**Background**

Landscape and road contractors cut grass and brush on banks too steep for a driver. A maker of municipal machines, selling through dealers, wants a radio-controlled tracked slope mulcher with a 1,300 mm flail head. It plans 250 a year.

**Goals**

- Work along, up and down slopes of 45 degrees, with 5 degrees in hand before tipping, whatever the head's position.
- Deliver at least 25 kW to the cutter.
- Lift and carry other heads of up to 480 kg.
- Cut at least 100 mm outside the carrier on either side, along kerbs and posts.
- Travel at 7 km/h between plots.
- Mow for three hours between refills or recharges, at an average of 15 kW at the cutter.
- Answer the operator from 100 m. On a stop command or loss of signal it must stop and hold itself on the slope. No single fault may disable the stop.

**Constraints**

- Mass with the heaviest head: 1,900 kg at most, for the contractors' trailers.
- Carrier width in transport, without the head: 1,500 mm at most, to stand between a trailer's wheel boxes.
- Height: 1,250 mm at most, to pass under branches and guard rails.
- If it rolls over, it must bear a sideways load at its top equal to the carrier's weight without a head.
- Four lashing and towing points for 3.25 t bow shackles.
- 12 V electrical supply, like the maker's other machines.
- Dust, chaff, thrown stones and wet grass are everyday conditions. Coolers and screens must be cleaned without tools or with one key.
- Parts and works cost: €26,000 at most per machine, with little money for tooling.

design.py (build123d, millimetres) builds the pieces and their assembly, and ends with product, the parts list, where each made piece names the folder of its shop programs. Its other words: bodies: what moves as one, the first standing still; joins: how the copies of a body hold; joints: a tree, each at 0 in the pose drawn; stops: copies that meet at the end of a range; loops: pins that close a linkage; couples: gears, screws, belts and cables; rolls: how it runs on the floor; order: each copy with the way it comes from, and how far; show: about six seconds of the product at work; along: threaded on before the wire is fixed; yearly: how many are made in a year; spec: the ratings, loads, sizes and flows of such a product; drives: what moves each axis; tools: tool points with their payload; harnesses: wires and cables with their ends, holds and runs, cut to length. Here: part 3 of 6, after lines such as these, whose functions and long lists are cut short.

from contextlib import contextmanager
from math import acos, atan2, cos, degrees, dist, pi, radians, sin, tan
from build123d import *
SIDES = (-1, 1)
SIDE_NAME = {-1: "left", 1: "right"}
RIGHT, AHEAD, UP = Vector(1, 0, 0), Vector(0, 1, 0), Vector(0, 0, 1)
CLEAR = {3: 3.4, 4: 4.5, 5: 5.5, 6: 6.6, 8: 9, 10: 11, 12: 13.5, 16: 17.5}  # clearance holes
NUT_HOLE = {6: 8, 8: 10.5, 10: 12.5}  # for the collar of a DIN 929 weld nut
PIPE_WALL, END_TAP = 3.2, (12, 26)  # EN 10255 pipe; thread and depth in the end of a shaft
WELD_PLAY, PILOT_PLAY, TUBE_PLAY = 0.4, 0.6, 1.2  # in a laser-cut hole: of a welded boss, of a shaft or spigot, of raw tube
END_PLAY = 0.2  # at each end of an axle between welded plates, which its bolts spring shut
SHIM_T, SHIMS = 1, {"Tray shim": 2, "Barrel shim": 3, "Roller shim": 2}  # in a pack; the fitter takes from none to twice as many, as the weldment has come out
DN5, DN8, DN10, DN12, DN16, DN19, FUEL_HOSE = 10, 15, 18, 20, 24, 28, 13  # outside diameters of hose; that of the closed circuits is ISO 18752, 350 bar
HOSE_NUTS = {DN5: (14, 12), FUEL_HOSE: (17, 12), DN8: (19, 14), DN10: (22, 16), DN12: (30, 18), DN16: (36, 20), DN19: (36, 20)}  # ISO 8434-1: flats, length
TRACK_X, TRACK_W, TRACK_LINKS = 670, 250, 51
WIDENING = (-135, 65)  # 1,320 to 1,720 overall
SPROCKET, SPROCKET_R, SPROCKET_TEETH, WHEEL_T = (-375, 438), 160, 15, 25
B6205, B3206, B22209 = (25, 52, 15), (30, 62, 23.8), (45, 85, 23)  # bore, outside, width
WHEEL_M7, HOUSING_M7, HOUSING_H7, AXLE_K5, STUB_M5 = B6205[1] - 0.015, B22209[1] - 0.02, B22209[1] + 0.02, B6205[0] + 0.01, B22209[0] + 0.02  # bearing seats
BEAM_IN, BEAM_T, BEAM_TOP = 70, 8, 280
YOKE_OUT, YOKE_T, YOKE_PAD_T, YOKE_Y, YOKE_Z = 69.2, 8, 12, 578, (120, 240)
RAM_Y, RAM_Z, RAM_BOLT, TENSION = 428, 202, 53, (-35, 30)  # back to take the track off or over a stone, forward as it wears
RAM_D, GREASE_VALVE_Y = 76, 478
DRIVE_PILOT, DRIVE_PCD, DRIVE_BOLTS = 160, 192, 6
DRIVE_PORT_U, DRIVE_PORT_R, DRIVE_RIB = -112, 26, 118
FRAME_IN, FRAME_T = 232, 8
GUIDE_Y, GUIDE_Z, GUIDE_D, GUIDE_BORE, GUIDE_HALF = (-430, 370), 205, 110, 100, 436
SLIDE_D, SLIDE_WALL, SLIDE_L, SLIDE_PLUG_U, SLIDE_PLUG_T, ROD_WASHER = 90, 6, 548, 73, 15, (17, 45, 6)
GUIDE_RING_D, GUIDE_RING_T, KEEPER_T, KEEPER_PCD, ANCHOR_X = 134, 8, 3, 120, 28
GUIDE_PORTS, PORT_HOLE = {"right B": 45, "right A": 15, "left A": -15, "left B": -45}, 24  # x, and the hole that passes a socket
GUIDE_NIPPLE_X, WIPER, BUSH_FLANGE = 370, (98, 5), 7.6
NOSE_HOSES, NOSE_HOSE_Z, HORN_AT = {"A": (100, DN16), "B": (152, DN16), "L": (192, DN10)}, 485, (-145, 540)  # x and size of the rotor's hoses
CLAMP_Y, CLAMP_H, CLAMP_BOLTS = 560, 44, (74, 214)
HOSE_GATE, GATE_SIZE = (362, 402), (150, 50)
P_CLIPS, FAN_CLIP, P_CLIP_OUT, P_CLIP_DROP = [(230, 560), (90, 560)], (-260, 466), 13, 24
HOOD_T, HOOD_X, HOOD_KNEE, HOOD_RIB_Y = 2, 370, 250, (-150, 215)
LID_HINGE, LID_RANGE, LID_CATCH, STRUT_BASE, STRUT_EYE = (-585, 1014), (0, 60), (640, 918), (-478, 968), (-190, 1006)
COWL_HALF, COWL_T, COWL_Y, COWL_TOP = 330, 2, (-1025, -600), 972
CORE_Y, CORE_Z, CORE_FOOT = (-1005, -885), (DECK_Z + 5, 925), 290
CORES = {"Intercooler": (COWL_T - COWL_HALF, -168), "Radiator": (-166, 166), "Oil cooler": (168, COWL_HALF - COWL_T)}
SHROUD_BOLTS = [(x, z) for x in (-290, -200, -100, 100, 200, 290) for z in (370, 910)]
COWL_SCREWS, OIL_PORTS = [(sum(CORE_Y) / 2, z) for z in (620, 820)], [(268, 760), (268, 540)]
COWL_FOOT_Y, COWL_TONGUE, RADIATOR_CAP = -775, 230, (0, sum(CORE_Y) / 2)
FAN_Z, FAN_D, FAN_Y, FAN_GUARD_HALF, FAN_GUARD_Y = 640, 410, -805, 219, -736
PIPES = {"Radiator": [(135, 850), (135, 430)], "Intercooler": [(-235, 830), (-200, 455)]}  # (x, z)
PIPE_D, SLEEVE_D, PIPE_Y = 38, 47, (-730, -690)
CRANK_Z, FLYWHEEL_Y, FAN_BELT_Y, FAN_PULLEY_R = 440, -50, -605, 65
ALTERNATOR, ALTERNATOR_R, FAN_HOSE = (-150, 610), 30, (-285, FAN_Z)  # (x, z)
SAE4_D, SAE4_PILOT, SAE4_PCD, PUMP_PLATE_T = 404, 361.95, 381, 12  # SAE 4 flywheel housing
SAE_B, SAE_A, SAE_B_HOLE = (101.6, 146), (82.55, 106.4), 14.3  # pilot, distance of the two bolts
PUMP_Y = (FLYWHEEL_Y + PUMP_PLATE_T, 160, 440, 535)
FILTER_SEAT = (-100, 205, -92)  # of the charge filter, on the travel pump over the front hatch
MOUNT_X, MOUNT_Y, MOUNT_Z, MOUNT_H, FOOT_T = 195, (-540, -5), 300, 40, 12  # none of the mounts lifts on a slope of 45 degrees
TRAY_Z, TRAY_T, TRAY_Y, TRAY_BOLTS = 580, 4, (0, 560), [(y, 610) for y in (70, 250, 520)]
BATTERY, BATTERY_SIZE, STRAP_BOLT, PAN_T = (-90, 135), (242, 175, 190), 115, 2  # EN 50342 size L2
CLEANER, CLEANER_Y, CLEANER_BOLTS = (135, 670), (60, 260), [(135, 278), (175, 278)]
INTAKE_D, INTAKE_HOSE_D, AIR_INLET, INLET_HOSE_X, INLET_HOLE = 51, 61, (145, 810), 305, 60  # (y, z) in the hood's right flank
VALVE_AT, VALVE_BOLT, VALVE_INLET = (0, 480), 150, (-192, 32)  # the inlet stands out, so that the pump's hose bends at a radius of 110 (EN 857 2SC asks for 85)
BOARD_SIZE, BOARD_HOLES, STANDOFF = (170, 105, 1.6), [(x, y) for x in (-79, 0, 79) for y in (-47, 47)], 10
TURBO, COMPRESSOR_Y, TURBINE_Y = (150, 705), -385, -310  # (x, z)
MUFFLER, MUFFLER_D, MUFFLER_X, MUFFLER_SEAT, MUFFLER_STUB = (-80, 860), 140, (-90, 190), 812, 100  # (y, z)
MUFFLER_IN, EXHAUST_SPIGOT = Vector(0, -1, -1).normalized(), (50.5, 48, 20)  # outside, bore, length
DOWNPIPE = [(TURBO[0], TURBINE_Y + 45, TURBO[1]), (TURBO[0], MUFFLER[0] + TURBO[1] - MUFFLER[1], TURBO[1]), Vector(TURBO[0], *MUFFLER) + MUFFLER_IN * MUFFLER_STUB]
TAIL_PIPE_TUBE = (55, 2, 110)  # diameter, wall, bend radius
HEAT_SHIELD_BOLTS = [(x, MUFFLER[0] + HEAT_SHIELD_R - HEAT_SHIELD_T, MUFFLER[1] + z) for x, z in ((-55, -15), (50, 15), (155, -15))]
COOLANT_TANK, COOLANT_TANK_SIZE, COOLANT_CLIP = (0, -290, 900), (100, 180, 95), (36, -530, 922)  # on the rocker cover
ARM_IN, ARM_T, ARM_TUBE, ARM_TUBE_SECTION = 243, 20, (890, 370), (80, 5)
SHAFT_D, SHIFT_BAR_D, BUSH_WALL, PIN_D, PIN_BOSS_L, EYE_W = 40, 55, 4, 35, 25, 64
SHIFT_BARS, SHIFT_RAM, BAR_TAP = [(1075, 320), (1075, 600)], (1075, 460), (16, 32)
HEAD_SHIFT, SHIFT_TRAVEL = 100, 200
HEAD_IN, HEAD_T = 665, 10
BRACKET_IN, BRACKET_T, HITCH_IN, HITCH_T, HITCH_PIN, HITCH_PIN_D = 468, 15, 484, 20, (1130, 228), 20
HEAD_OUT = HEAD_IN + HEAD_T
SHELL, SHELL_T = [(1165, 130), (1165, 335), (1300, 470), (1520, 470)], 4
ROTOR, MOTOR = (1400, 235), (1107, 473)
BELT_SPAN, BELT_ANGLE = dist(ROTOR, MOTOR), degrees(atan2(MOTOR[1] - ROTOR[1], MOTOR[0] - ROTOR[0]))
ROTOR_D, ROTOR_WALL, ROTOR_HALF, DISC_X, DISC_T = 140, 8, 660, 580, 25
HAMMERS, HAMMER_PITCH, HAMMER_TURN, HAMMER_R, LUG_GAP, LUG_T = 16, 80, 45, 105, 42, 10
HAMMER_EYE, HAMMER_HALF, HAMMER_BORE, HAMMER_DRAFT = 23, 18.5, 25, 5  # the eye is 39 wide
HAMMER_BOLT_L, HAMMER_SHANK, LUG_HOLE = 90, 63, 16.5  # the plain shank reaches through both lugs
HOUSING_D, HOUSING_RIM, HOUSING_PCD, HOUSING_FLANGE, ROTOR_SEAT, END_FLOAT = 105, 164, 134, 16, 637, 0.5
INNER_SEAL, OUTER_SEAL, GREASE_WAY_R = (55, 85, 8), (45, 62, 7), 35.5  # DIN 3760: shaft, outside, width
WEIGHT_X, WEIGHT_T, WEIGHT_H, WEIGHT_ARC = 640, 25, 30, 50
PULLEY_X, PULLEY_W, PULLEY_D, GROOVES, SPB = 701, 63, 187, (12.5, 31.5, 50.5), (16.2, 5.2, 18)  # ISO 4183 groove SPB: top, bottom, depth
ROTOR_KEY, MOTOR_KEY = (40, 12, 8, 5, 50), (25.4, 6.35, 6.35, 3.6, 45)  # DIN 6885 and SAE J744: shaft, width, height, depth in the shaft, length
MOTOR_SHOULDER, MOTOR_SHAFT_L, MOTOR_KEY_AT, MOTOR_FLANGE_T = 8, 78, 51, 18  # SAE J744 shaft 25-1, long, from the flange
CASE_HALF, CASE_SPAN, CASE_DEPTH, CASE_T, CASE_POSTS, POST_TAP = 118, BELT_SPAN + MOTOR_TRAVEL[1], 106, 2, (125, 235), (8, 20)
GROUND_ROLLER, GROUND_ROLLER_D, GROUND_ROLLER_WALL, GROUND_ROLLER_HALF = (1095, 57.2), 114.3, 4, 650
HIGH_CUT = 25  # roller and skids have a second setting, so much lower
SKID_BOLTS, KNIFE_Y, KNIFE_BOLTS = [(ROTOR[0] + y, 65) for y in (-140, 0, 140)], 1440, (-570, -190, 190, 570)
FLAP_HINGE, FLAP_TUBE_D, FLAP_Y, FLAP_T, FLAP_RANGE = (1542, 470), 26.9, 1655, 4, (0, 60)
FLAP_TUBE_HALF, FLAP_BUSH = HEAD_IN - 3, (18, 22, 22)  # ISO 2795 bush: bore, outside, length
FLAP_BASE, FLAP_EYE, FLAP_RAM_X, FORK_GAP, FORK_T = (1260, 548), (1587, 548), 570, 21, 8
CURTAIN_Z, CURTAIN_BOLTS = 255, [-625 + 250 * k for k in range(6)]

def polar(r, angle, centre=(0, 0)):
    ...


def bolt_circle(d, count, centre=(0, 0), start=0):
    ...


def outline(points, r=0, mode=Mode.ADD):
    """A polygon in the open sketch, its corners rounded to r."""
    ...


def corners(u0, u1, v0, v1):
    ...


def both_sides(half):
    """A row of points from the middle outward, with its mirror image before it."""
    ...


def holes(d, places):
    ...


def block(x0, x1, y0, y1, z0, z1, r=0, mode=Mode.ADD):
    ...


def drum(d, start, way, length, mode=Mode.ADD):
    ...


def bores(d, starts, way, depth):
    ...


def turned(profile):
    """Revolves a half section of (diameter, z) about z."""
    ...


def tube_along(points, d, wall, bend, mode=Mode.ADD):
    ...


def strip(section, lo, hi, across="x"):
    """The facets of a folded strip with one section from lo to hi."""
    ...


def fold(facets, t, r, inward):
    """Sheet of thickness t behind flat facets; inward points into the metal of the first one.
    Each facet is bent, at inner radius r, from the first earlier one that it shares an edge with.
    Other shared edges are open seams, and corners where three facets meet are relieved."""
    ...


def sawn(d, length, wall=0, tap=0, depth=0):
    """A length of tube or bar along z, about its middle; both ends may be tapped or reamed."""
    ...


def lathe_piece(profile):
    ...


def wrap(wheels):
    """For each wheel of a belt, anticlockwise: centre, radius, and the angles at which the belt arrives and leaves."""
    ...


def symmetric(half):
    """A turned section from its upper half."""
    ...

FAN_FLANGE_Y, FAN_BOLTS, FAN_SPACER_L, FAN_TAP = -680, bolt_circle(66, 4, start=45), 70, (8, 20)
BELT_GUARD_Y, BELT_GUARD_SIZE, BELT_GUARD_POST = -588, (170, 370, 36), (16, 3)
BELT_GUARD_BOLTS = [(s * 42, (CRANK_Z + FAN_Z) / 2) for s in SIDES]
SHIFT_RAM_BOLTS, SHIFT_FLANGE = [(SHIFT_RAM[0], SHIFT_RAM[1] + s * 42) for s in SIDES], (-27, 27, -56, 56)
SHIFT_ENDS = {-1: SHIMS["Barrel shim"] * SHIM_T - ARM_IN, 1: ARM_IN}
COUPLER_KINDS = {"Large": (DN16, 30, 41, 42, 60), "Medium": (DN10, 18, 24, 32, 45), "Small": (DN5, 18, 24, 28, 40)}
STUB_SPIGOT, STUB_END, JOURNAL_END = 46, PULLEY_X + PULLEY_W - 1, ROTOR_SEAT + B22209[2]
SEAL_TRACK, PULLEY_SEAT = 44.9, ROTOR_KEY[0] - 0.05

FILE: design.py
def make_rotor_lug():
    with BuildPart() as lug:
        with BuildSketch(Plane.YZ):
            outline([(30, -36), (HAMMER_R + 23, -22), (HAMMER_R + 23, 22), (30, 36)], 18)
            holes(ROTOR_D, [(0, 0)])
            holes(LUG_HOLE, [(HAMMER_R, 0)])
        extrude(amount=LUG_T / 2, both=True)
    return lug.part


def make_balance_weight():
    """Two at each end: on the balancing machine they are slid round the tube, from opposite (none) to side by side (66 kg mm), and welded;
    where a hammer is in the way, one station further in."""
    with BuildPart() as weight:
        with BuildSketch(Plane.YZ):
            Circle(ROTOR_D / 2 + WEIGHT_H)
            outline([(0, 0), *(polar(ROTOR_D, s * WEIGHT_ARC / 2) for s in SIDES)], mode=Mode.INTERSECT)
            holes(ROTOR_D, [(0, 0)])
        extrude(amount=WEIGHT_T / 2, both=True)
    return weight.part


HAMMER_BACK = [(-HAMMER_EYE, -8), (-10, -HAMMER_EYE), (14, -HAMMER_EYE), (34, -15), (62, -15), (84, -4), (97, 17)]
HAMMER_FACE = [(96.5, 21), (76, 7), (58, 0), (38, 0), (12, HAMMER_EYE), (-10, HAMMER_EYE), (-HAMMER_EYE + 1, 10)]


def hammer_prism(points, half):
    """The side view, rounded between heel and edge, drawn out to both sides."""
    with BuildPart() as prism:
        with BuildSketch(Plane.YZ):
            outline(points)
            fillet([v for v in vertices() if 0.5 - HAMMER_EYE < v.X < 90], 12)
        extrude(amount=half, both=True)
    return prism.part


def hammer_flanks():
    """The plan view, with draft from the back."""
    def plan(z):
        lean = z * tan(radians(HAMMER_DRAFT))
        half = [(HAMMER_HALF - 1 - lean, -25), (HAMMER_HALF - 1 - lean, 30 + lean / 3), (52 - lean, 68 + lean / 3), (52 - lean, 105)]  # 100 wide at the edge
        return Face(Wire.make_polygon([(*p, z) for p in both_sides(half)]))
    with BuildPart() as flanks:
        loft([plan(s * (HAMMER_EYE + 2)) for s in SIDES], ruled=True)
    return flanks.part


def hammer_forging():
    """A hooked blade with a bevelled edge, on an eye."""
    with BuildPart() as hammer:
        add(hammer_prism(HAMMER_BACK + HAMMER_FACE, 60))
        add(hammer_flanks(), mode=Mode.INTERSECT)
    return hammer.part


def make_hammer():
    with BuildPart() as hammer:
        add(hammer_forging())
        bores(HAMMER_BORE, [(-30, 0, 0)], RIGHT, 60)
    return hammer.part


HAMMER_SLEEVE = symmetric([(d, (LUG_GAP - END_PLAY) / 2 - back) for d, back in ((HAMMER_BORE - 0.5, 0.5), (HAMMER_BORE - 1.5, 0), (17.3, 0), (16.3, 0.5))])


def make_hammer_sleeve():
    """The bolt clamps it between the lugs, and the hammer swings on it with 3 mm of side play."""
    return lathe_piece(HAMMER_SLEEVE)


SEAL_SEAT, SPIGOT_END, THROAT = HOUSING_FLANGE - 8, ROTOR_SEAT - HEAD_OUT - 10, -12
HOUSING_BOLTS = [*bolt_circle(HOUSING_PCD, 4, start=45), polar(HOUSING_PCD / 2, 180)]  # the fifth holds the slot filler
HOUSING_NIPPLE = (HOUSING_RIM / 2, 0, HOUSING_FLANGE / 2)
GREASE_WAYS = [(HOUSING_NIPPLE, -RIGHT, 4.2, HOUSING_RIM / 2 - GREASE_WAY_R), ((GREASE_WAY_R, 0, THROAT), UP, 5, HOUSING_FLANGE / 2 + 3 - THROAT)]
NIPPLE_TAP = (8, 12)


def housing_section(seat, shoulder, face):
    """z from the outside of the head. The bearing's seat takes the inner seal too, and a press sleeve passes the throat."""
    return [(77, THROAT), (77, shoulder), (seat, shoulder), (seat, SPIGOT_END + 1), (B22209[1] + 1, SPIGOT_END), (HOUSING_D - 2, SPIGOT_END), (HOUSING_D, SPIGOT_END + 1),
            (HOUSING_D, face), (HOUSING_RIM, face), (HOUSING_RIM, HOUSING_FLANGE - 1), (HOUSING_RIM - 2, HOUSING_FLANGE),
            (OUTER_SEAL[1] + 1, HOUSING_FLANGE), (OUTER_SEAL[1], HOUSING_FLANGE - 1), (OUTER_SEAL[1], SEAL_SEAT), (58, SEAL_SEAT), (58, THROAT)]


DRIVE_HOUSING = housing_section(HOUSING_M7, JOURNAL_END - HEAD_OUT, 0)
IDLE_HOUSING = housing_section(HOUSING_H7, JOURNAL_END - HEAD_OUT + END_FLOAT, SHIM_T)


def bearing_housing(section):
    """Grease goes from the nipple in its rim through the bearing, and out under the lip of the inner seal."""
    with BuildPart() as housing:
        turned(section)
        bores(CLEAR[10], [(*p, 0) for p in HOUSING_BOLTS], UP, HOUSING_FLANGE)
        bores(NIPPLE_TAP[0], [HOUSING_NIPPLE], -RIGHT, NIPPLE_TAP[1])
        for start, way, d, depth in GREASE_WAYS:
            bores(d, [start], way, depth)
            add(Solid.make_cone(d / 2, 0, 0.3 * d, Plane(Vector(start) + way * depth, z_dir=way)), mode=Mode.SUBTRACT)
    return housing.part


def make_housing_shim():
    """The fitter takes none, one or two, so that the rotor keeps its end float in the welded head."""
    with BuildPart() as shim:
        with BuildSketch():
            Circle(HOUSING_RIM / 2)
            holes(HOUSING_D + 1, [(0, 0)])
            holes(CLEAR[10], HOUSING_BOLTS)
        extrude(amount=SHIM_T)
    return shim.part


def make_drive_housing():
    return bearing_housing(DRIVE_HOUSING)


def make_idle_housing():
    return bearing_housing(IDLE_HOUSING)


def pulley_blank(bore):
    return [(bore + 1, 0), (PULLEY_D - 1, 0), (PULLEY_D, 0.5), (PULLEY_D, PULLEY_W - 0.5), (PULLEY_D - 1, PULLEY_W), (bore + 1, PULLEY_W), (bore, PULLEY_W - 0.5), (bore, 0.5)]


def pulley(key):
    bore, width, height, depth, _ = key
    top, bottom, deep = SPB
    with BuildPart() as wheel:
        turned(pulley_blank(bore))
        with BuildSketch(Plane.XZ):
            for z in GROOVES:
                outline([(PULLEY_D / 2, z - top / 2), (PULLEY_D / 2, z + top / 2), (PULLEY_D / 2 - deep, z + bottom / 2), (PULLEY_D / 2 - deep, z - bottom / 2)])
        revolve(axis=Axis.Z, mode=Mode.SUBTRACT)
        block(0, bore / 2 + height - depth + 0.3, -width / 2, width / 2, 0, PULLEY_W, mode=Mode.SUBTRACT)
    return wheel.part


def make_rotor_pulley():
    return pulley(ROTOR_KEY)


def make_motor_pulley():
    return pulley(MOTOR_KEY)


PULLEY_SPACER_L = PULLEY_X - HEAD_OUT - MOTOR_SHOULDER
PULLEY_SPACER = symmetric([(d, PULLEY_SPACER_L / 2 - back) for d, back in ((36, 0.5), (35, 0), (MOTOR_KEY[0] + 1.2, 0), (MOTOR_KEY[0] + 0.2, 0.5))])


def make_pulley_spacer():
    """The bolt in the motor's shaft draws the pulley against it, and it against the shaft's shoulder."""
    return lathe_piece(PULLEY_SPACER)


def make_case_post():
    with BuildPart() as post:
        drum(20, (0, 0, 0), UP, CASE_DEPTH)
        bores(POST_TAP[0], [(0, 0, CASE_DEPTH)], -UP, POST_TAP[1])
    return post.part


# ---------------------------------------------------------------- Ground roller, skids, knife and flap

def make_roller_tube():
    return sawn(GROUND_ROLLER_D, 2 * (GROUND_ROLLER_HALF - 6), GROUND_ROLLER_WALL)


ROLLER_END = [(44, -24), (103, -24), (105.2, -23), (105.2, -6), (114, -6), (114, -1), (112, 0), (53, 0), (WHEEL_M7, -1), (WHEEL_M7, -18), (44, -18)]
ROLLER_GAP, PIN_G6 = HEAD_IN - SHIMS["Roller shim"] * SHIM_T - GROUND_ROLLER_HALF, B6205[0] - 0.015
ROLLER_PIN = [(0, -20), (23, -20), (PIN_G6, -19), (PIN_G6, END_PLAY - 3), (32, END_PLAY - 3), (32, 2), (58, 2), (58, ROLLER_GAP - 1), (56, ROLLER_GAP), (12, ROLLER_GAP), (12, -12), (0, -12)]


def make_roller_end():
    return lathe_piece(ROLLER_END)


def make_roller_shim():
    with BuildPart() as shim:
        with BuildSketch(Plane.YZ):
            Circle(28)
            holes(CLEAR[12], [(0, 0)])
        extrude(amount=SHIM_T / 2, both=True)
    return shim.part


def make_roller_pin():
    """The standing inner ring slides on it: the roller floats between the two shoulders, and the bolts don't pull through the balls."""
    return lathe_piece(ROLLER_PIN)


SKID = [(1160, 60), (1230, 14), (1570, 14), (1670, 100)]  # top of the sole


def make_skid_web():
    with BuildPart() as web:
        with BuildSketch(Plane.YZ):
            outline([*SKID, (1662, 108), (1196, 108)])
            fillet(vertices().group_by(Axis.Y)[0], 20)
            holes(CLEAR[10], [(y, z + up) for y, z in SKID_BOLTS for up in (0, HIGH_CUT)])
        extrude(amount=HEAD_T / 2, both=True)
    return web.part


def make_skid_sole():
    with BuildPart() as sole:
        fold(strip(SKID, -25, 25), 6, 20, -UP)
    return sole.part


def make_counter_knife():
    with BuildPart() as knife:
        with BuildSketch():
            Rectangle(1290, 40)
            holes(12, [(x, 0) for x in KNIFE_BOLTS])
        extrude(amount=-12)
    return knife.part


FLAP_KNEE, HINGE_TAP = (FLAP_Y, FLAP_HINGE[1] - FLAP_Y + FLAP_HINGE[0]), (10, 22)


def make_flap():
    with BuildPart() as flap:
        fold(strip([polar(FLAP_TUBE_D / 2, -45, FLAP_HINGE), FLAP_KNEE, (FLAP_Y, CURTAIN_Z - 20)], 4 - HEAD_IN, HEAD_IN - 4), FLAP_T, 6, -UP)
        bores(CLEAR[8], [(x, FLAP_Y, CURTAIN_Z) for x in CURTAIN_BOLTS], -AHEAD, FLAP_T)
    return flap.part


def make_flap_tube():
    return sawn(FLAP_TUBE_D, 2 * FLAP_TUBE_HALF, PIPE_WALL, *FLAP_BUSH[1:])


def make_hinge_rod():
    return sawn(FLAP_BUSH[0], 2 * (HEAD_IN - END_PLAY), 0, *HINGE_TAP)


EYE_SLEEVE = symmetric([(15.9, FORK_GAP / 2 - 0.5), (14.9, FORK_GAP / 2), (10.5, FORK_GAP / 2)])


def make_eye_sleeve():
    """The bolt clamps it in the fork, and the cylinder's eye turns on it."""
    return lathe_piece(EYE_SLEEVE)


def make_flap_lever():
    y, z = FLAP_EYE
    with BuildPart() as lever:
        with BuildSketch(Plane.YZ):
            outline([polar(26, -45, FLAP_HINGE), polar(110, -45, FLAP_HINGE), (y + 22, z + 22), (y - 22, z + 22)])
            fillet(vertices().group_by(Axis.Y)[-1], 18)
            holes(10.5, [FLAP_EYE])
        extrude(amount=FORK_T / 2, both=True)
    return lever.part


def make_flap_anchor():
    y, z = FLAP_BASE
    with BuildPart() as anchor:
        with BuildSketch(Plane.YZ):
            outline([polar(70, 45, SHELL[1]), polar(180, 45, SHELL[1]), (y + 22, z + 22), (y - 22, z + 22)])
            fillet(vertices().group_by(Axis.Y)[-1], 18)
            holes(10.5, [FLAP_BASE])
        extrude(amount=FORK_T / 2, both=True)
    return anchor.part


def curtain_strip(drop, t):
    with BuildPart() as part:
        with BuildSketch(Plane.XZ):
            outline(corners(-655, 655, -drop, 16), 3)
            holes(CLEAR[8], [(x, 0) for x in CURTAIN_BOLTS])
        extrude(amount=-t)
    return part.part


def make_curtain():
    return curtain_strip(185, 6)


def make_curtain_strip():
    return curtain_strip(16, 4)


# ---------------------------------------------------------------- Standard parts

PITCH = {3: 0.5, 4: 0.7, 5: 0.8, 6: 1, 8: 1.25, 10: 1.5, 12: 1.75, 16: 2, 18: 1.5, 20: 1.5, 22: 1.5, 30: 2, 36: 1.5}
HEXAGON = {5: (8, 3.5, 4.7), 6: (10, 4, 5.2), 8: (13, 5.3, 6.8), 10: (16, 6.4, 8.4), 12: (18, 7.5, 10.8), 16: (24, 10, 14.8)}  # flats, head, nut
WELD_NUTS, WASHERS = {6: (11, 5), 8: (14, 6.5), 10: (17, 8)}, {10: (10.5, 20, 2), 12: (13, 24, 2.5), 16: (17, 30, 3)}  # DIN 929: flats, height; ISO 7089: bore, outside, thickness


def hexagon(flats, z0, z1):
    add(Solid.extrude(Face(Wire.make_polygon([(*p, z0) for p in bolt_circle(flats / cos(pi / 6), 6)])), UP * (z1 - z0)))


def hex_bolt(d, length):
    with BuildPart() as bolt:
        hexagon(HEXAGON[d][0], 0, HEXAGON[d][1])
        drum(d, (0, 0, 0), -UP, length)
    return bolt.part


def lock_nut(d):
    flats, _, height = HEXAGON[d]
    with BuildPart() as nut:
        hexagon(flats, 0, height)
        drum(0.9 * flats, (0, 0, height), UP, 0.3 * d)
        bores(d, [(0, 0, 0)], UP, 2 * d)
    return nut.part


def button_screw(d, length):
    head, height, key = {3: (5.7, 1.65, 2), 6: (10.5, 3.3, 4), 8: (14, 4.4, 5)}[d]
    with BuildPart() as screw:
        turned([(0, -length), (d, -length), (d, 0), (head, 0), (head, 0.2 * height), (0.8 * head, 0.65 * height), (0.48 * head, height), (0, height)])
        with BuildSketch(Plane.XY.offset(height)):
            RegularPolygon(key / 2, 6, major_radius=False)
        extrude(amount=-0.6 * height, mode=Mode.SUBTRACT)
    return screw.part


def set_screw(d, length):
    with BuildPart() as screw:
        turned([(0, -length), (0.7 * d, -length), (d, 0.15 * d - length), (d, 0), (0, 0)])
        with BuildSketch():
            RegularPolygon(d / 4, 6, major_radius=False)
        extrude(amount=-0.6 * d, mode=Mode.SUBTRACT)
    return screw.part


def shoulder_screw(length):
    """It stands on its shoulder."""
    with BuildPart() as screw:
        turned([(0, -13), (8, -13), (8, 0), (9.98, 0), (9.98, length), (16, length), (16, length + 7), (0, length + 7)])
        with BuildSketch(Plane.XY.offset(length + 7)):
            RegularPolygon(2.5, 6, major_radius=False)
        extrude(amount=-4, mode=Mode.SUBTRACT)
    return screw.part


def make_star_knob():
    with BuildPart() as knob:
        turned([(0, -16), (8, -16), (8, 0), (18, 0), (18, 12), (40, 16), (40, 23), (34, 26), (0, 26)])
        bores(12, [(*p, 0) for p in bolt_circle(44, 7)], UP, 26)
    return knob.part


def ring(bore, outside, z0, z1):
    return lathe_piece(corners(bore, outside, z0, z1))


def make_wheel_bearing_inner():
    return ring(B6205[0], 33.6, 0, B6205[2])


def make_wheel_bearing_outer():
    return ring(33.8, B6205[1], 0, B6205[2])


def make_idler_bearing_inner():
    return ring(B3206[0], 40, 0, B3206[2])


def make_idler_bearing_outer():
    return ring(40.2, B3206[1], 0, B3206[2])


def spherical_ring(seat, race):
    return lathe_piece([(seat, 0), (race, 0), (race + 8, B22209[2] / 2), (race, B22209[2]), (seat, B22209[2])])


def make_rotor_bearing_inner():
    return spherical_ring(B22209[0], 58)


def make_rotor_bearing_outer():
    return spherical_ring(B22209[1], 58.2)


def lip_seal(size, lip):
    shaft, outside, width = size
    return lathe_piece([(outside, 0), (outside, width), (shaft + 2, width), (lip, 2), (shaft + 1, 1), (shaft + 4, width - 2), (outside - 3, width - 2), (outside - 3, 0)])


def make_shaft_seal():
    return lip_seal(OUTER_SEAL, SEAL_TRACK)


def make_inner_seal():
    return lip_seal(INNER_SEAL, INNER_SEAL[0])


def make_sealing_cap():
    _, outside, width = OUTER_SEAL
    return lathe_piece([(outside, 0), (outside, width), (0, width), (0, width - 2), (outside - 3, width - 2), (outside - 3, 0)])


def make_slide_wiper():
    outside, width = WIPER
    return lathe_piece([(SLIDE_D + 2, -width), (outside, -width), (outside, 0), (SLIDE_D + 3.4, 0), (SLIDE_D + 1.4, 4), (SLIDE_D, 4)])


def grease_nipple(thread, stem=0):
    with BuildPart() as nipple:
        turned([(0, -thread), (8, -thread), (8, stem + 4), (5, stem + 8), (6.5, stem + 11), (4, stem + 14), (0, stem + 14)])
        hexagon(9, 0, stem + 4)
    return nipple.part


def make_grease_nipple():
    return grease_nipple(8)


def make_long_nipple():
    return grease_nipple(8, 75)


def make_flap_bush():
    bore, outside, length = FLAP_BUSH
    return lathe_piece([(bore + 0.1, 2 - length), (outside + 0.05, 2 - length), (outside + 0.05, 0), (26, 0), (26, 2), (bore + 0.1, 2)])


def make_exhaust_bolt():
    with BuildPart() as bolt:
        add(hex_bolt(8, 16))
        drum(17, (0, 0, 0), UP, 1.2)
    return bolt.part

def make_hammer_bolt():
    return hex_bolt(16, HAMMER_BOLT_L)


CLIP_HOLE_Z = BRACKET_IN - HITCH_IN - HITCH_T - 2.5


def make_hitch_pin():
    with BuildPart() as pin:
        turned([(0, -52), (14, -52), (HITCH_PIN_D, -46), (HITCH_PIN_D, 0), (30, 0), (30, 5), (16, 8), (16, 22), (30, 26), (30, 32), (0, 32)])
        bores(4.5, [(-HITCH_PIN_D, 0, CLIP_HOLE_Z)], RIGHT, 2 * HITCH_PIN_D)
    return pin.part


def make_spring_cotter():
    """Its wavy leg is sprung over the pin."""
    r = HITCH_PIN_D / 2 + 2
    with BuildPart() as cotter:
        tube_along([(-28, 0, 0), (44, 0, 0), (44, 17, 0), (26, 17, 0), (14, 7, 0), (0, r + 0.8, 0), (-14, 7, 0), (-27, 13, 0)], 4, 0, 6)
    return cotter.part


def parallel_key(key):
    d, width, height, depth, length = key
    with BuildPart() as part:
        with BuildSketch(Plane((d / 2 - depth, 0, 0), UP, RIGHT)):
            SlotOverall(length, width)
        extrude(amount=height)
    return part.part


def make_rotor_key():
    return parallel_key(ROTOR_KEY)


def make_motor_key():
    return parallel_key(MOTOR_KEY)


def washer(d):
    bore, outside, t = WASHERS[d]
    return ring(bore, outside, 0, t)


def make_rod_washer():
    bore, outside, t = ROD_WASHER
    return ring(bore, outside, 0, t)


def make_board_post():
    with BuildPart() as post:
        drum(6, (0, 0, 0), UP, STANDOFF)
        tap_holes("Board post")
    return post.part


def cable_gland(bundle):
    with BuildPart() as gland:
        turned([(0, -6), (20, -6), (20, 5.5), (24, 5.5), (24, 19), (18, 25), (0, 25)])
        hexagon(24, 0, 3.5)
        bores(bundle, [(0, 0, -6)], UP, 31)
    return gland.part


def make_supply_gland():
    return cable_gland(9)


def make_loom_gland():
    return cable_gland(12.5)


def thin_nut(d, flats, height):
    with BuildPart() as nut:
        hexagon(flats, 0, height)
        bores(d, [(0, 0, 0)], UP, height)
    return nut.part


def weld_nut(d):
    with BuildPart() as nut:
        add(thin_nut(d, *WELD_NUTS[d]))
        add(ring(d, NUT_HOLE[d] - 0.1, -0.9, 0))
    return nut.part


def make_switch_nut():
    return thin_nut(22, 27, 5)


def grommet(bore, t, hole=34):
    return lathe_piece([(bore, 3), (hole + 6, 3), (hole + 6, 0), (hole, 0), (hole, -t), (hole + 4, -t), (hole + 2, -t - 3), (bore, -t - 3)])


def make_intake_grommet():
    return grommet(INTAKE_D, HOOD_T, INLET_HOLE)


def make_hose_grommet():
    return grommet(25, TRAY_T)


def make_shroud_grommet():
    return grommet(DN5, 2)


def make_edge_trim():
    length, width = GATE_SIZE
    with BuildPart() as trim:
        for outside, inside, half, mode in ((12, -6, FRAME_T / 2 + 2, Mode.ADD), (14, 0, FRAME_T / 2, Mode.SUBTRACT)):
            with BuildSketch(Plane.YZ):
                SlotOverall(length + outside, width + outside)
                SlotOverall(length + inside, width + inside, mode=Mode.SUBTRACT)
            extrude(amount=half, both=True, mode=mode)
    return trim.part


def p_clip(d):
    with BuildPart() as clip:
        block(-2, 0, -7.5, 7.5, -P_CLIP_DROP, 8)
        block(-P_CLIP_OUT, 0, -7.5, 7.5, -P_CLIP_DROP - 1, 1 - P_CLIP_DROP)
        drum(d + 6, (-P_CLIP_OUT, -7.5, -P_CLIP_DROP), AHEAD, 15)
        bores(d + 0.4, [(-P_CLIP_OUT, -7.5, -P_CLIP_DROP)], AHEAD, 15)
        bores(CLEAR[6], [(0, 0, 0)], -RIGHT, 2)
    return clip.part


def make_hose_clamp():
    with BuildPart() as clamp:
        block(CLAMP_BOLTS[0] - 12, CLAMP_BOLTS[1] + 12, -15, 15, -CLAMP_H / 2, CLAMP_H / 2, 2)
        for x, d in NOSE_HOSES.values():
            bores(d, [(x, -15, 0)], AHEAD, 30)
        bores(CLEAR[8], [(x, 0, -CLAMP_H / 2) for x in CLAMP_BOLTS], UP, CLAMP_H)
    return clamp.part


# ---------------------------------------------------------------- Bought units

WIDEN_ROD, WIDEN_FACE = TRACK_X + SLIDE_PLUG_U - SLIDE_PLUG_T + WIDENING[0] - 20, 48
ENGINE_FEET = [(s * MOUNT_X, y) for s in SIDES for y in MOUNT_Y]
MUFFLER_BOLTS = [(s * 55, MUFFLER[0] - 84, MUFFLER_SEAT) for s in SIDES]
COOLANT_TANK_BOLTS = [Vector(COOLANT_TANK) + Vector(p) for p in corners(-64, 64, -60, 60)]
FLYWHEEL_FACE, COUPLING_PCD, COUPLER_TAIL, BULKHEAD_NUT_H = -90, 200, 40, 8
CORE_TAPS = {name: [(8, 16, -AHEAD, [(x, CORE_Y[1], z) for x, z in SHROUD_BOLTS if lo < x < hi])] for name, (lo, hi) in CORES.items()}
for s, name in zip(SIDES, ("Intercooler", "Oil cooler")):
    CORE_TAPS[name] += [(8, 20, UP, [(s * CORE_FOOT, sum(CORE_Y) / 2, CORE_Z[0])]), (8, 16, RIGHT * -s, [(s * (COWL_HALF - COWL_T), *p) for p in COWL_SCREWS])]

# Their tapped holes: size, depth, the way in, mouths
TAPPED = {
    **CORE_TAPS,
    "Travel motor": [(12, 14, UP, [(*p, -BEAM_IN) for p in bolt_circle(DRIVE_PCD, DRIVE_BOLTS)])],
    "Travel hub": [(12, 20, -UP, [(*p, -WHEEL_T / 2) for p in bolt_circle(DRIVE_PCD, DRIVE_BOLTS)])],
    "Widening barrel": [(16, 23, -UP, [(s * ANCHOR_X, 0, GUIDE_BORE / 2) for s in SIDES]),
                        *((10, 12, AHEAD * -s, [(x, s * WIDEN_FACE, 0) for x in GUIDE_PORTS.values()]) for s in SIDES)],
    "Widening rod": [(16, 34, -UP, [(0, 0, WIDEN_ROD)])],
    "Tension barrel": [(12, 13, -RIGHT, [(RAM_D / 2, GREASE_VALVE_Y - RAM_Y, 0)])],
    "Tension rod": [(10, 24, -AHEAD, [(0, YOKE_Y - YOKE_PAD_T - RAM_Y, 0)])],
    "Shift barrel": [(10, 22, RIGHT * -s, [(x, 0, z - SHIFT_RAM[1]) for _, z in SHIFT_RAM_BOLTS]) for s, x in SHIFT_ENDS.items()],
    "Shift rod": [(12, 26, -RIGHT, [(0, 0, 0)])],
    "Engine": [(10, 22, -AHEAD, [(x, FLYWHEEL_Y, z) for x, z in bolt_circle(SAE4_PCD, 12, (0, CRANK_Z), 15)]), (8, 16, -UP, MUFFLER_BOLTS + COOLANT_TANK_BOLTS),
               (8, 16, AHEAD, [(x, BELT_GUARD_Y, z) for x, z in BELT_GUARD_BOLTS]), (6, 12, -UP, [COOLANT_CLIP])],
    "Muffler": [(8, 18, -AHEAD, HEAT_SHIELD_BOLTS)],
    "Crankshaft": [(8, 18, -UP, [(*p, FLYWHEEL_FACE) for p in bolt_circle(COUPLING_PCD, 6)])],
    "Board post": [(3, 7, -UP, [(0, 0, STANDOFF)])],
    "Engine mount": [(12, 22, -UP, [(0, 0, MOUNT_H)])],
    "Tool pump": [(12, 22, -AHEAD, [(0, PUMP_Y[1], s * SAE_B[1] / 2) for s in SIDES])],
    "Travel pump": [(10, 20, -AHEAD, [(s * SAE_A[1] / 2, PUMP_Y[2], 0) for s in SIDES]), (36, 17, UP, [FILTER_SEAT])],
    "Rotor motor shaft": [(10, 22, -UP, [(0, 0, MOTOR_SHAFT_L)])],
    "Horn": [(8, 12, -UP, [(0, 0, 0)])],
    "Switch nut": [(22, 5, UP, [(0, 0, 0)])],
    **{f"Bulkhead nut M{d}": [(d, BULKHEAD_NUT_H, UP, [(0, 0, 0)])] for _, d, *_ in COUPLER_KINDS.values()},
    **{f"Weld nut M{d}": [(d, height, UP, [(0, 0, 0)])] for d, (_, height) in WELD_NUTS.items()},
}
# Their studs, along z: size, from, to
STUDS = {"Engine mount": (12, 0, -14), "Stop button": (22, 0, 12), "Isolator": (22, 0, 12), "Grease nipple": (8, 0, -8), "Long nipple": (8, 0, -8), "Grease valve": (12, 0, -10),
         "Hinge screw": (8, 0, -13), "Strut screw": (8, 0, -13), "Star knob": (8, 0, -16), "Aerial": (18, 0, -15), "Port stud": (10, 0, -8), "Port plug": (10, 0, -8),
         **{f"{size} coupler": (thread, 0, -COUPLER_TAIL) for size, (_, thread, *_) in COUPLER_KINDS.items()}, "Hammer bolt": (16, -HAMMER_SHANK, -HAMMER_BOLT_L), "Exhaust bolt": (8, 0, -16),
         **dict.fromkeys(("Port elbow", "Fuel sender", "Oil sensor", "Breather"), (18, 0, -12)),
         **dict.fromkeys(("Filler cap", "Return filter", "Charge filter", "Fuel cock", "Suction manifold", "Return elbow", "Tank plug"), (36, 0, -14)), **dict.fromkeys(("Supply gland", "Loom gland"), (20, 0, -6))}


def tap_holes(unit):
    for d, depth, way, mouths in TAPPED[unit]:
        bores(d, mouths, way, depth)


MOTOR_ELBOW = (44, 74)
TRAVEL_PORTS = {"A": (-49, DN12), "L": (-14, DN5), "X": (14, DN5), "B": (49, DN12)}
# Their hose ports: face, the way out, hose. A and B work, P pressure, T return, S suction, G charge, L case drain, X brake release, F fan pitch
PORTS = {
    "Travel motor": {name: ((DRIVE_PORT_R, -a, DRIVE_PORT_U), RIGHT, d) for name, (a, d) in TRAVEL_PORTS.items()},
    "Travel pump": {"S": ((38, 240, -56), -UP, DN19), "G": ((-68, 215, 10), -RIGHT, DN8), "L": ((-68, 268, -30), -RIGHT, DN12),
                    **{f"{SIDE_NAME[s]} {name}": ((s * 78, HOSE_GATE[0] + a, HOSE_GATE[1] - CRANK_Z), RIGHT * s, d) for s in SIDES for name, (a, d) in TRAVEL_PORTS.items()}},
    "Tool pump": {"G": ((-56, 80, 10), -RIGHT, DN8), "L in": ((-56, 108, -30), -RIGHT, DN12), "L": ((56, 38, 58), RIGHT, DN16), "F": ((-56, 20, 58), -RIGHT, DN5),
                  **{name: ((NOSE_HOSES[name][0], 115, 30), AHEAD, DN16) for name in "AB"}},
    "Gear pump": {"S": ((18, 480, -107), RIGHT, DN16), "P": ((-38, VALVE_AT[1] + VALVE_INLET[1], -14), -RIGHT, DN8)},
    "Rotor motor": {name: ((*polar(22, BELT_ANGLE, MOTOR_ELBOW), z), Vector(polar(1, BELT_ANGLE)), d) for name, z, d in (("A", -139, DN16), ("B", -94, DN16), ("L", -56, DN10))},
    "Valve block": {"P": ((*VALVE_INLET, 0), -UP, DN8), "T": ((8, 8, 0), -UP, DN10),
                    **{name: ((-28 - 28 * k, -20, 0), -UP, DN5) for k, name in enumerate(GUIDE_PORTS)},
                    **{f"{SIDE_NAME[s]} lift {name}": ((s * 132, y, 75), RIGHT * s, DN5) for s in SIDES for name, y in zip("AB", (-22, 22))},
                    **{f"{use} {name}": ((x, 40, 60), AHEAD, DN5) for use, xs in (("shift", (-105, -75)), ("flap", (85, 115))) for name, x in zip("AB", xs)}},
    "Lift barrel": {name: ((s * 14, -49, 74), -AHEAD, DN5) for name, s in zip("AB", SIDES)},
    "Flap barrel": {name: ((s * 14, -40, 55), -AHEAD, DN5) for name, s in zip("AB", SIDES)},
    "Shift barrel": {name: ((x, -45, 0), -AHEAD, DN5) for name, x in zip("AB", (-105, -75))},
    "Port stud": {"out": ((0, 0, 12), UP, DN5)},
    **{f"{size} coupler": {"in": ((0, 0, HOSE_NUTS[d][1] - COUPLER_TAIL), -UP, d), "out": ((0, 0, 1.5 * length), UP, d)} for size, (d, *_, length) in COUPLER_KINDS.items()},
    "Engine": {"feed": ((-178, -330, 504), AHEAD, FUEL_HOSE), "return": ((-184, -330, 480), AHEAD, FUEL_HOSE), "vent": ((-118, -185, 805), UP, DN5), "fill": ((-60, -574, 720), UP, DN10)},
    "Expansion tank": {"head": ((-50, 35, 32), -RIGHT, DN5), "radiator": ((30, -90, 65), -AHEAD, DN5), "fill": ((-30, -90, 65), -AHEAD, DN10)},
    "Radiator": {"vent": ((RADIATOR_CAP[0], RADIATOR_CAP[1] + 26, CORE_Z[1] + 18), AHEAD, DN5)},
    "Fan union": {"in": ((-192, 0, 102), -RIGHT, DN5)},
    "Oil cooler": {name: ((x, FAN_Y + 15, z), AHEAD, DN16) for name, (x, z) in zip(("in", "out"), OIL_PORTS)},
    "Port elbow": {"in": ((14, 0, 22), RIGHT, DN10)},
    "Return elbow": {"in": ((18, 0, 30), RIGHT, DN16)},
    "Fuel cock": {"out": ((11, 0, 20), RIGHT, FUEL_HOSE)},
    "Suction manifold": {"charge": ((22, 0, 34), RIGHT, DN19), "gear": ((0, -22, 34), -AHEAD, DN16)},
    "Return filter": {"in": ((0, 38, 30), AHEAD, DN10)},
}
# Their Deutsch DT sockets: pins, mouth, the way out, the way of the row
SOCKETS = {
    "Engine": (4, (-144, -375, 700), -RIGHT, AHEAD), "Receiver": (6, (-10, -20, 62), UP, RIGHT), "Horn": (2, (0, 0, -66), -UP, RIGHT),
    "Fuel sender": (2, (0, 0, 46), UP, RIGHT), "Oil sensor": (2, (0, 0, 42), UP, RIGHT), "Valve block": (12, (98, -26, 156), -AHEAD, RIGHT),
    "Travel pump": (6, (45, 290, 65), AHEAD, RIGHT), "Tool pump": (4, (30, 120, 97), AHEAD, RIGHT),
}
AERIAL_SOCKET, TERMINAL_L = (15, 30, 56), 14
DEUTSCH_W = {2: 11, 3: 15.5, 4: 15.5, 6: 20, 12: 33.5}
# Their terminal studs: thread, seat, axis
TERMINALS = {"Engine": {"starter": (8, (-140, -194, 615), AHEAD), "earth": (8, (-90, -100, 640), UP), "loom earth": (6, (-112, -380, 620), -RIGHT)},
             "Isolator": {name: (8, (s * 16, 0, -42), -UP) for name, s in zip(("out", "in"), SIDES)},
             "Battery": {name: (8, (s * 95, -60, BATTERY_SIZE[2] + 8), UP) for name, s in zip("-+", SIDES)}}


def connections(unit, but=None):
    """Each port is drawn with the nut of its hose."""
    for face, out, d in (port for name, port in PORTS.get(unit, {}).items() if name != but):
        flats, length = HOSE_NUTS[d]
        drum(d, face, -out, 6)
        with Locations(Plane(face, RIGHT if out.Z else UP, out).location):
            hexagon(flats, 0, length)
    for d, seat, axis in TERMINALS.get(unit, {}).values():
        drum(2 * d, seat, -axis, 26)
        drum(d, seat, axis, TERMINAL_L)
    if unit in SOCKETS:
        pins, mouth, out, row = SOCKETS[unit]
        for wall, depth, mode in ((2.2, 20, Mode.ADD), (0.2, 14, Mode.SUBTRACT)):
            with Locations(Plane(mouth, row, out).location):
                Box(DEUTSCH_W[pins] + 2 * wall, 16 + 2 * wall, depth, align=(Align.CENTER, Align.CENTER, Align.MAX), mode=mode)
        drum(3, mouth, -out, 15)  # its key


def make_travel_motor():
    """z points out of the machine and x forward; the ports face forward."""
    with BuildPart() as motor:
        turned([(0, -135), (110, -135), (120, -128), (120, -90), (DRIVE_PILOT, -84), (DRIVE_PILOT, -BEAM_IN), (216, -BEAM_IN), (216, -56), (150, -56), (150, -33), (90, -33), (90, 30), (0, 30)])
        block(DRIVE_PORT_R, 70, -70, 70, -135, -90, mode=Mode.SUBTRACT)
        block(-14, DRIVE_PORT_R, -68, 68, -133, -91)
        connections("Travel motor")
        tap_holes("Travel motor")
    return motor.part


def make_travel_hub():
    with BuildPart() as hub:
        turned([(0, 30.2), (90.2, 30.2), (90.2, -32.8), (218, -32.8), (218, -WHEEL_T / 2), (DRIVE_PILOT, -WHEEL_T / 2), (DRIVE_PILOT, 16), (154, 20), (154, 58), (142, 64), (0, 64)])
        tap_holes("Travel hub")
    return hub.part


def make_widening_barrel():
    with BuildPart() as barrel:
        drum(60, (-275, 0, 0), RIGHT, 550)
        drum(GUIDE_BORE - TUBE_PLAY, (-60, 0, TUBE_PLAY / 2), RIGHT, 120)
        block(-275, 275, -WIDEN_FACE, WIDEN_FACE, -GUIDE_D, GUIDE_D, mode=Mode.INTERSECT)
        for s in SIDES:
            bores(50, [(s * 20, 0, 0)], RIGHT * s, 30 + WIDENING[1] - WIDENING[0])
            bores(25.1, [(s * 20, 0, 0)], RIGHT * s, 255)
        tap_holes("Widening barrel")
    return barrel.part


def make_port_plug():
    with BuildPart() as plug:
        drum(10, (0, 0, 0), -UP, 8)
        hexagon(14, 0, 9)
    return plug.part


def make_port_stud():
    with BuildPart() as stud:
        add(make_port_plug())
        drum(10, (0, 0, 9), UP, 3)
        connections("Port stud")
    return stud.part


def make_widening_rod():
    with BuildPart() as rod:
        turned([(0, 0), (49.9, 0), (49.9, 30), (25, 30), (25, WIDEN_ROD - 12), (40, WIDEN_ROD - 12), (40, WIDEN_ROD), (0, WIDEN_ROD)])
        tap_holes("Widening rod")
    return rod.part


def make_tension_barrel():
    """Grease sets its length. Behind the grease stands the nitrogen in its jacket, which yields above the 20.5 kN that the drive can pull."""
    with BuildPart() as barrel:
        drum(RAM_D, (0, 0, 0), AHEAD, 102)
        drum(24, (RAM_D / 2, GREASE_VALVE_Y - RAM_Y, 0), -RIGHT, 10)
        block(-RAM_BOLT - 13, RAM_BOLT + 13, 0, 10, -20, 20)
        bores(40, [(0, 8, 0)], AHEAD, 16 + TENSION[1] - TENSION[0])
        bores(25.1, [(0, 8, 0)], AHEAD, 94)
        bores(CLEAR[10], [(s * RAM_BOLT, 0, 0) for s in SIDES], AHEAD, 10)
        tap_holes("Tension barrel")
    return barrel.part


def make_grease_valve():
    with BuildPart() as valve:
        turned([(0, -10), (12, -10), (12, 18), (5, 22), (6.5, 25), (4, 28), (0, 28)])
        hexagon(17, 0, 18)
    return valve.part


def make_tension_rod():
    start = 8 - TENSION[0]
    with BuildPart() as rod:
        drum(39.9, (0, start, 0), AHEAD, 16)
        drum(25, (0, start, 0), AHEAD, YOKE_Y - YOKE_PAD_T - RAM_Y - start)
        tap_holes("Tension rod")
    return rod.part


def ram_barrel(unit, bore, rod, length, pin, width):
    """A cylinder along z from its eye, with a port block on top (-y)."""
    neck = pin + 18
    with BuildPart() as barrel:
        drum(1.8 * pin, (-width / 2, 0, 0), RIGHT, width)
        block(-10, 10, -0.7 * pin, 0.7 * pin, 0, neck)
        drum(bore + 10, (0, 0, neck), UP, length - neck)
        block(-25, 25, -bore / 2 - 24, 0, neck + 4, neck + 38, 2)
        tube_along([(0, -bore / 2 - 16, neck + 30), (0, -bore / 2 - 16, length - 20), (0, -bore / 2, length - 20)], 8, 0, 10)
        connections(unit)
        bores(bore, [(0, 0, neck + 8)], UP, length - neck - 26)
        bores(rod + 0.1, [(0, 0, length)], -UP, 20)
        bores(pin + 0.1, [(-width / 2, 0, 0)], RIGHT, width)
    return barrel.part


def ram_rod(bore, rod, length, pin, width):
    with BuildPart() as part:
        drum(1.8 * pin, (-width / 2, 0, 0), RIGHT, width)
        drum(rod, (0, 0, 0), -UP, length)
        drum(bore - 0.1, (0, 0, -length), UP, 25)
        bores(pin + 0.1, [(-width / 2, 0, 0)], RIGHT, width)
    return part.part


def make_lift_barrel():
    return ram_barrel("Lift barrel", 50, 30, 350, PIN_D, EYE_W)


def make_lift_rod():
    return ram_rod(50, 30, 344, PIN_D, EYE_W)


def make_flap_barrel():
    return ram_barrel("Flap barrel", 32, 18, 180, 16, 20)


def make_flap_rod():
    return ram_rod(32, 18, 192, 16, 20)


STRUT_L = dist(STRUT_BASE, STRUT_EYE)
STRUT_STROKE = round((Vector(LID_HINGE) + (Vector(STRUT_EYE) - Vector(LID_HINGE)).rotate(Axis.Z, LID_RANGE[1]) - Vector(STRUT_BASE)).length - STRUT_L, 2)


def make_strut_barrel():
    with BuildPart() as barrel:
        drum(18, (-9.5, 0, 0), RIGHT, 19)
        turned([(0, 0), (10, 0), (10, 16), (18, 20), (18, 170), (8.1, 170), (8.1, 45 + STRUT_STROKE), (15, 45 + STRUT_STROKE), (15, 25), (0, 25)])
        bores(10.1, [(-10, 0, 0)], RIGHT, 20)
    return barrel.part


def make_strut_rod():
    with BuildPart() as rod:
        drum(18, (-9.5, 0, 0), RIGHT, 19)
        turned([(0, 0), (8, 0), *((d, z - STRUT_L) for d, z in ((8, 45), (14.9, 45), (14.9, 35), (0, 35)))])
        bores(10.1, [(-10, 0, 0)], RIGHT, 20)
    return rod.part


def make_shift_barrel():
    with BuildPart() as barrel:
        drum(50, (SHIFT_ENDS[-1], 0, 0), RIGHT, SHIFT_ENDS[1] - SHIFT_ENDS[-1])
        for s, x in SHIFT_ENDS.items():
            block(x, x - s * 22, *SHIFT_FLANGE)
        block(-115, -65, -45, 0, -15, 15, 2)
        drum(8, (22 - ARM_IN, -22, 22), RIGHT, 2 * ARM_IN - 44)
        bores(40, [(-SHIFT_TRAVEL - 15, 0, 0)], RIGHT, 2 * SHIFT_TRAVEL + 30)
        bores(25.1, [(0, 0, 0)], RIGHT, ARM_IN)
        connections("Shift barrel")
        tap_holes("Shift barrel")
    return barrel.part


def make_shift_rod():
    with BuildPart() as rod:
        drum(25, (0, 0, 0), -RIGHT, HITCH_IN)
        drum(39.9, (-HITCH_IN - 15, 0, 0), RIGHT, 30)
        tap_holes("Shift rod")
    return rod.part


def make_engine():
    (ax, az), (tx, tz), (hot, cold), (boost, cooled) = ALTERNATOR, TURBO, *PIPES.values()
    stub = lambda p, y: [(p[0], PIPE_Y[1], p[1]), (p[0], y, p[1])]
    feet = [p for p in ENGINE_FEET if p[1] == MOUNT_Y[0]]
    with BuildPart() as engine:
        block(-130, 130, -490, -150, 325, 545, 14)  # crankcase
        block(-100, 100, -560, -165, 500, 810, 10)  # cylinders and head
        block(-75, 75, -556, -180, 780, 892, 18)  # rocker cover
        drum(44, (0, -480, 880), UP, 30)
        block(-115, 115, -360, -155, 240, 350, 18)  # sump
        block(-92, 92, -588, -470, 345, 720, 12)  # timing case
        drum(SAE4_D, (0, FLYWHEEL_Y, CRANK_Z), -AHEAD, 105)
        bores(SAE4_PILOT, [(0, FLYWHEEL_Y, CRANK_Z)], -AHEAD, 85)
        drum(76, (-128, -140, 565), -AHEAD, 200)  # starter
        drum(44, (-140, -200, 615), -AHEAD, 90)
        drum(112, (ax, -470, az), -AHEAD, 115)  # alternator; it swings on its lower ear and is clamped to the slotted strap, which tensions the belt
        block(ax + 10, -80, -580, -500, az - 78, az - 45, 8)
        block(ax - 12, ax + 12, -576, -560, az + 45, az + 84, 4)
        block(ax - 40, -80, -582, -576, az + 60, az + 84)
        block(ax - 32, ax + 32, -582, -576, az + 67.5, az + 76.5, mode=Mode.SUBTRACT)
        drum(15, (ax, -587, az + 72), AHEAD, 12)
        drum(70, (-140, -240, 690), UP, 115)  # fuel filter
        block(-145, -90, -265, -215, 785, 812, 4)
        block(-128, -90, -450, -300, 660, 770, 5)  # engine controller
        drum(78, (130, -320, 470), RIGHT, 70)  # oil filter
        block(90, 135, -520, -220, 730, 780, 12)  # exhaust manifold and turbocharger
        for y in (COMPRESSOR_Y, TURBINE_Y):
            drum(104, (tx, y, tz), AHEAD, 55)
        drum(50, (tx, -340, tz), AHEAD, 40)
        intake = [(tx, COMPRESSOR_Y + 5, tz), (tx, -455, tz), (tx, -455, 600), (165, -215, 600), *((CLEANER[0], y, CLEANER[1]) for y in (-115, -35))]
        tube_along(intake, INTAKE_D, 0, 45)
        bores(INTAKE_D - 4, intake[-1:], -AHEAD, 60)
        (d, wall, _), joint = TAIL_PIPE_TUBE, DOWNPIPE[-1]
        tube_along([*DOWNPIPE[:2], joint + MUFFLER_IN * 21], INTAKE_HOSE_D, 0, 50)  # lagged elbow, from the turbine to the silencer
        drum(d, joint, MUFFLER_IN, 25)
        tube_along(DOWNPIPE, d - 2 * wall, 0, 50, Mode.SUBTRACT)
        block(-80, 80, -185, -152, 788, MUFFLER_SEAT)  # ledge for the silencer
        for seat in (*COOLANT_TANK_BOLTS, COOLANT_CLIP):
            drum(18, seat, -UP, 40)
        block(-128, -90, -195, -175, 785, 805, 2)  # vent of the head
        tube_along([*stub(boost, -545), (-150, -410, 922), (168, -410, 922), (168, -357, 810), (168, -357, 730)], PIPE_D, 0, 40)  # compressor to charge cooler
        tube_along([*stub(cooled, -580), (-178, -440, cooled[1]), (-178, -440, 795), (-110, -440, 795)], PIPE_D, 0, 40)  # and back to the intake manifold
        block(-135, -90, -530, -290, 772, 820, 10)
        tube_along([*stub(hot, -570), (hot[0], -570, 765), (50, -570, 765)], PIPE_D, 0, 36)  # thermostat housing to radiator
        drum(60, (50, -555, 765), -AHEAD, 42)
        tube_along([*stub(cold, -515), (50, -515, cold[1])], PIPE_D, 0, 40)  # and back to the water pump
        block(-200, -120, -400, -330, 462, 522, 8)  # fuel pump
        for x, y in feet:
            block(x / abs(x) * 70, x / abs(x) * 222, y - 27, y + 27, MOUNT_Z + MOUNT_H, MOUNT_Z + MOUNT_H + FOOT_T)
            block(x / abs(x) * 70, x / abs(x) * 165, y - 6, y + 6, MOUNT_Z + MOUNT_H, MOUNT_Z + MOUNT_H + 45)
        bores(CLEAR[12], [(*p, MOUNT_Z + MOUNT_H) for p in feet], UP, FOOT_T)
        bores(PIPE_D - 6, [(x, PIPE_Y[1], z) for x, z in sum(PIPES.values(), [])], AHEAD, 100)
        bores(50.2, [(0, FLYWHEEL_Y, CRANK_Z)], -AHEAD, 550)
        bores(25.2, [(0, -590, FAN_Z), (ax, -590, az)], AHEAD, 60)
        connections("Engine")
        tap_holes("Engine")
    return engine.part


def vee_pulley(y, d=2 * FAN_PULLEY_R):
    return [(d + 16, y - 10), (d + 16, y - 6.5), (d, y - 3.5), (d, y + 3.5), (d + 16, y + 6.5), (d + 16, y + 10)]


def make_crankshaft():
    with BuildPart() as crank:
        turned([(0, FAN_BELT_Y - 10), *vee_pulley(FAN_BELT_Y), (64, FAN_BELT_Y + 10), (64, -588.2), (50, -588.2), (50, -134.8), (90, -134.8), (90, -125), (310, -125),
                (310, FLYWHEEL_FACE), (0, FLYWHEEL_FACE)])
        tap_holes("Crankshaft")
    return crank.part


def make_fan_hub():
    with BuildPart() as hub:
        turned([(0, FAN_FLANGE_Y - 6), (24.9, FAN_FLANGE_Y - 6), (24.9, FAN_FLANGE_Y), (85, FAN_FLANGE_Y), (85, FAN_FLANGE_Y + 10), (44, FAN_FLANGE_Y + 10), (44, FAN_BELT_Y - 10),
                *vee_pulley(FAN_BELT_Y), (44, FAN_BELT_Y + 10), (44, -588.2), (25, -588.2), (25, -532), (0, -532)])
        bores(CLEAR[8], [(*p, FAN_FLANGE_Y) for p in FAN_BOLTS], UP, 10)
    return hub.part


def make_alternator_pulley():
    return lathe_piece([(0, FAN_BELT_Y - 10), *vee_pulley(FAN_BELT_Y, 2 * ALTERNATOR_R), (36, FAN_BELT_Y + 10), (36, -585.2), (25, -585.2), (25, -532), (0, -532)])


def vee_belt(wheels, section):
    """A belt of that section (x, height over the wheels)."""
    arcs = wrap(wheels)
    with BuildPart() as belt:
        for (at, r, angle, leave), (to, r_to, *_) in zip(arcs, [*arcs[1:], arcs[0]]):
            face = lambda a: Face(Wire.make_polygon([(x, *polar(r + h, a, at)) for x, h in section]))
            run = Vector(0, *polar(r_to, leave, to)) - Vector(0, *polar(r, leave, at))
            revolve(face(angle), Axis((0, *at), RIGHT), leave - angle)
            extrude(face(leave), run.length, run)
    return belt.part


def make_fan_belt():
    wheels = [((0, CRANK_Z), FAN_PULLEY_R), ((-ALTERNATOR[0], ALTERNATOR[1]), ALTERNATOR_R), ((0, FAN_Z), FAN_PULLEY_R)]
    return vee_belt(wheels, [(-3.5, 0), (3.5, 0), (6.5, 8), (-6.5, 8)])


def make_rotor_belt():
    top, bottom, deep = SPB
    tip = (top + (bottom - top) * 13 / deep) / 2
    ribs = [p for x in GROOVES for p in ((x - top / 2, 1), (x - top / 2, 0), (x - tip, -13), (x + tip, -13), (x + top / 2, 0), (x + top / 2, 1))]
    return vee_belt([(at, PULLEY_D / 2) for at in (ROTOR, MOTOR)], [*ribs[1:-1], (ribs[-1][0], 3), (ribs[0][0], 3)])


def make_engine_mount():
    with BuildPart() as mount:
        turned([(0, -14), (12, -14), (12, 0), (60, 0), (60, 9), (52, 9), (52, 12), (66, 12), (66, MOUNT_H - 6), (54, MOUNT_H), (0, MOUNT_H)])
        tap_holes("Engine mount")
    return mount.part
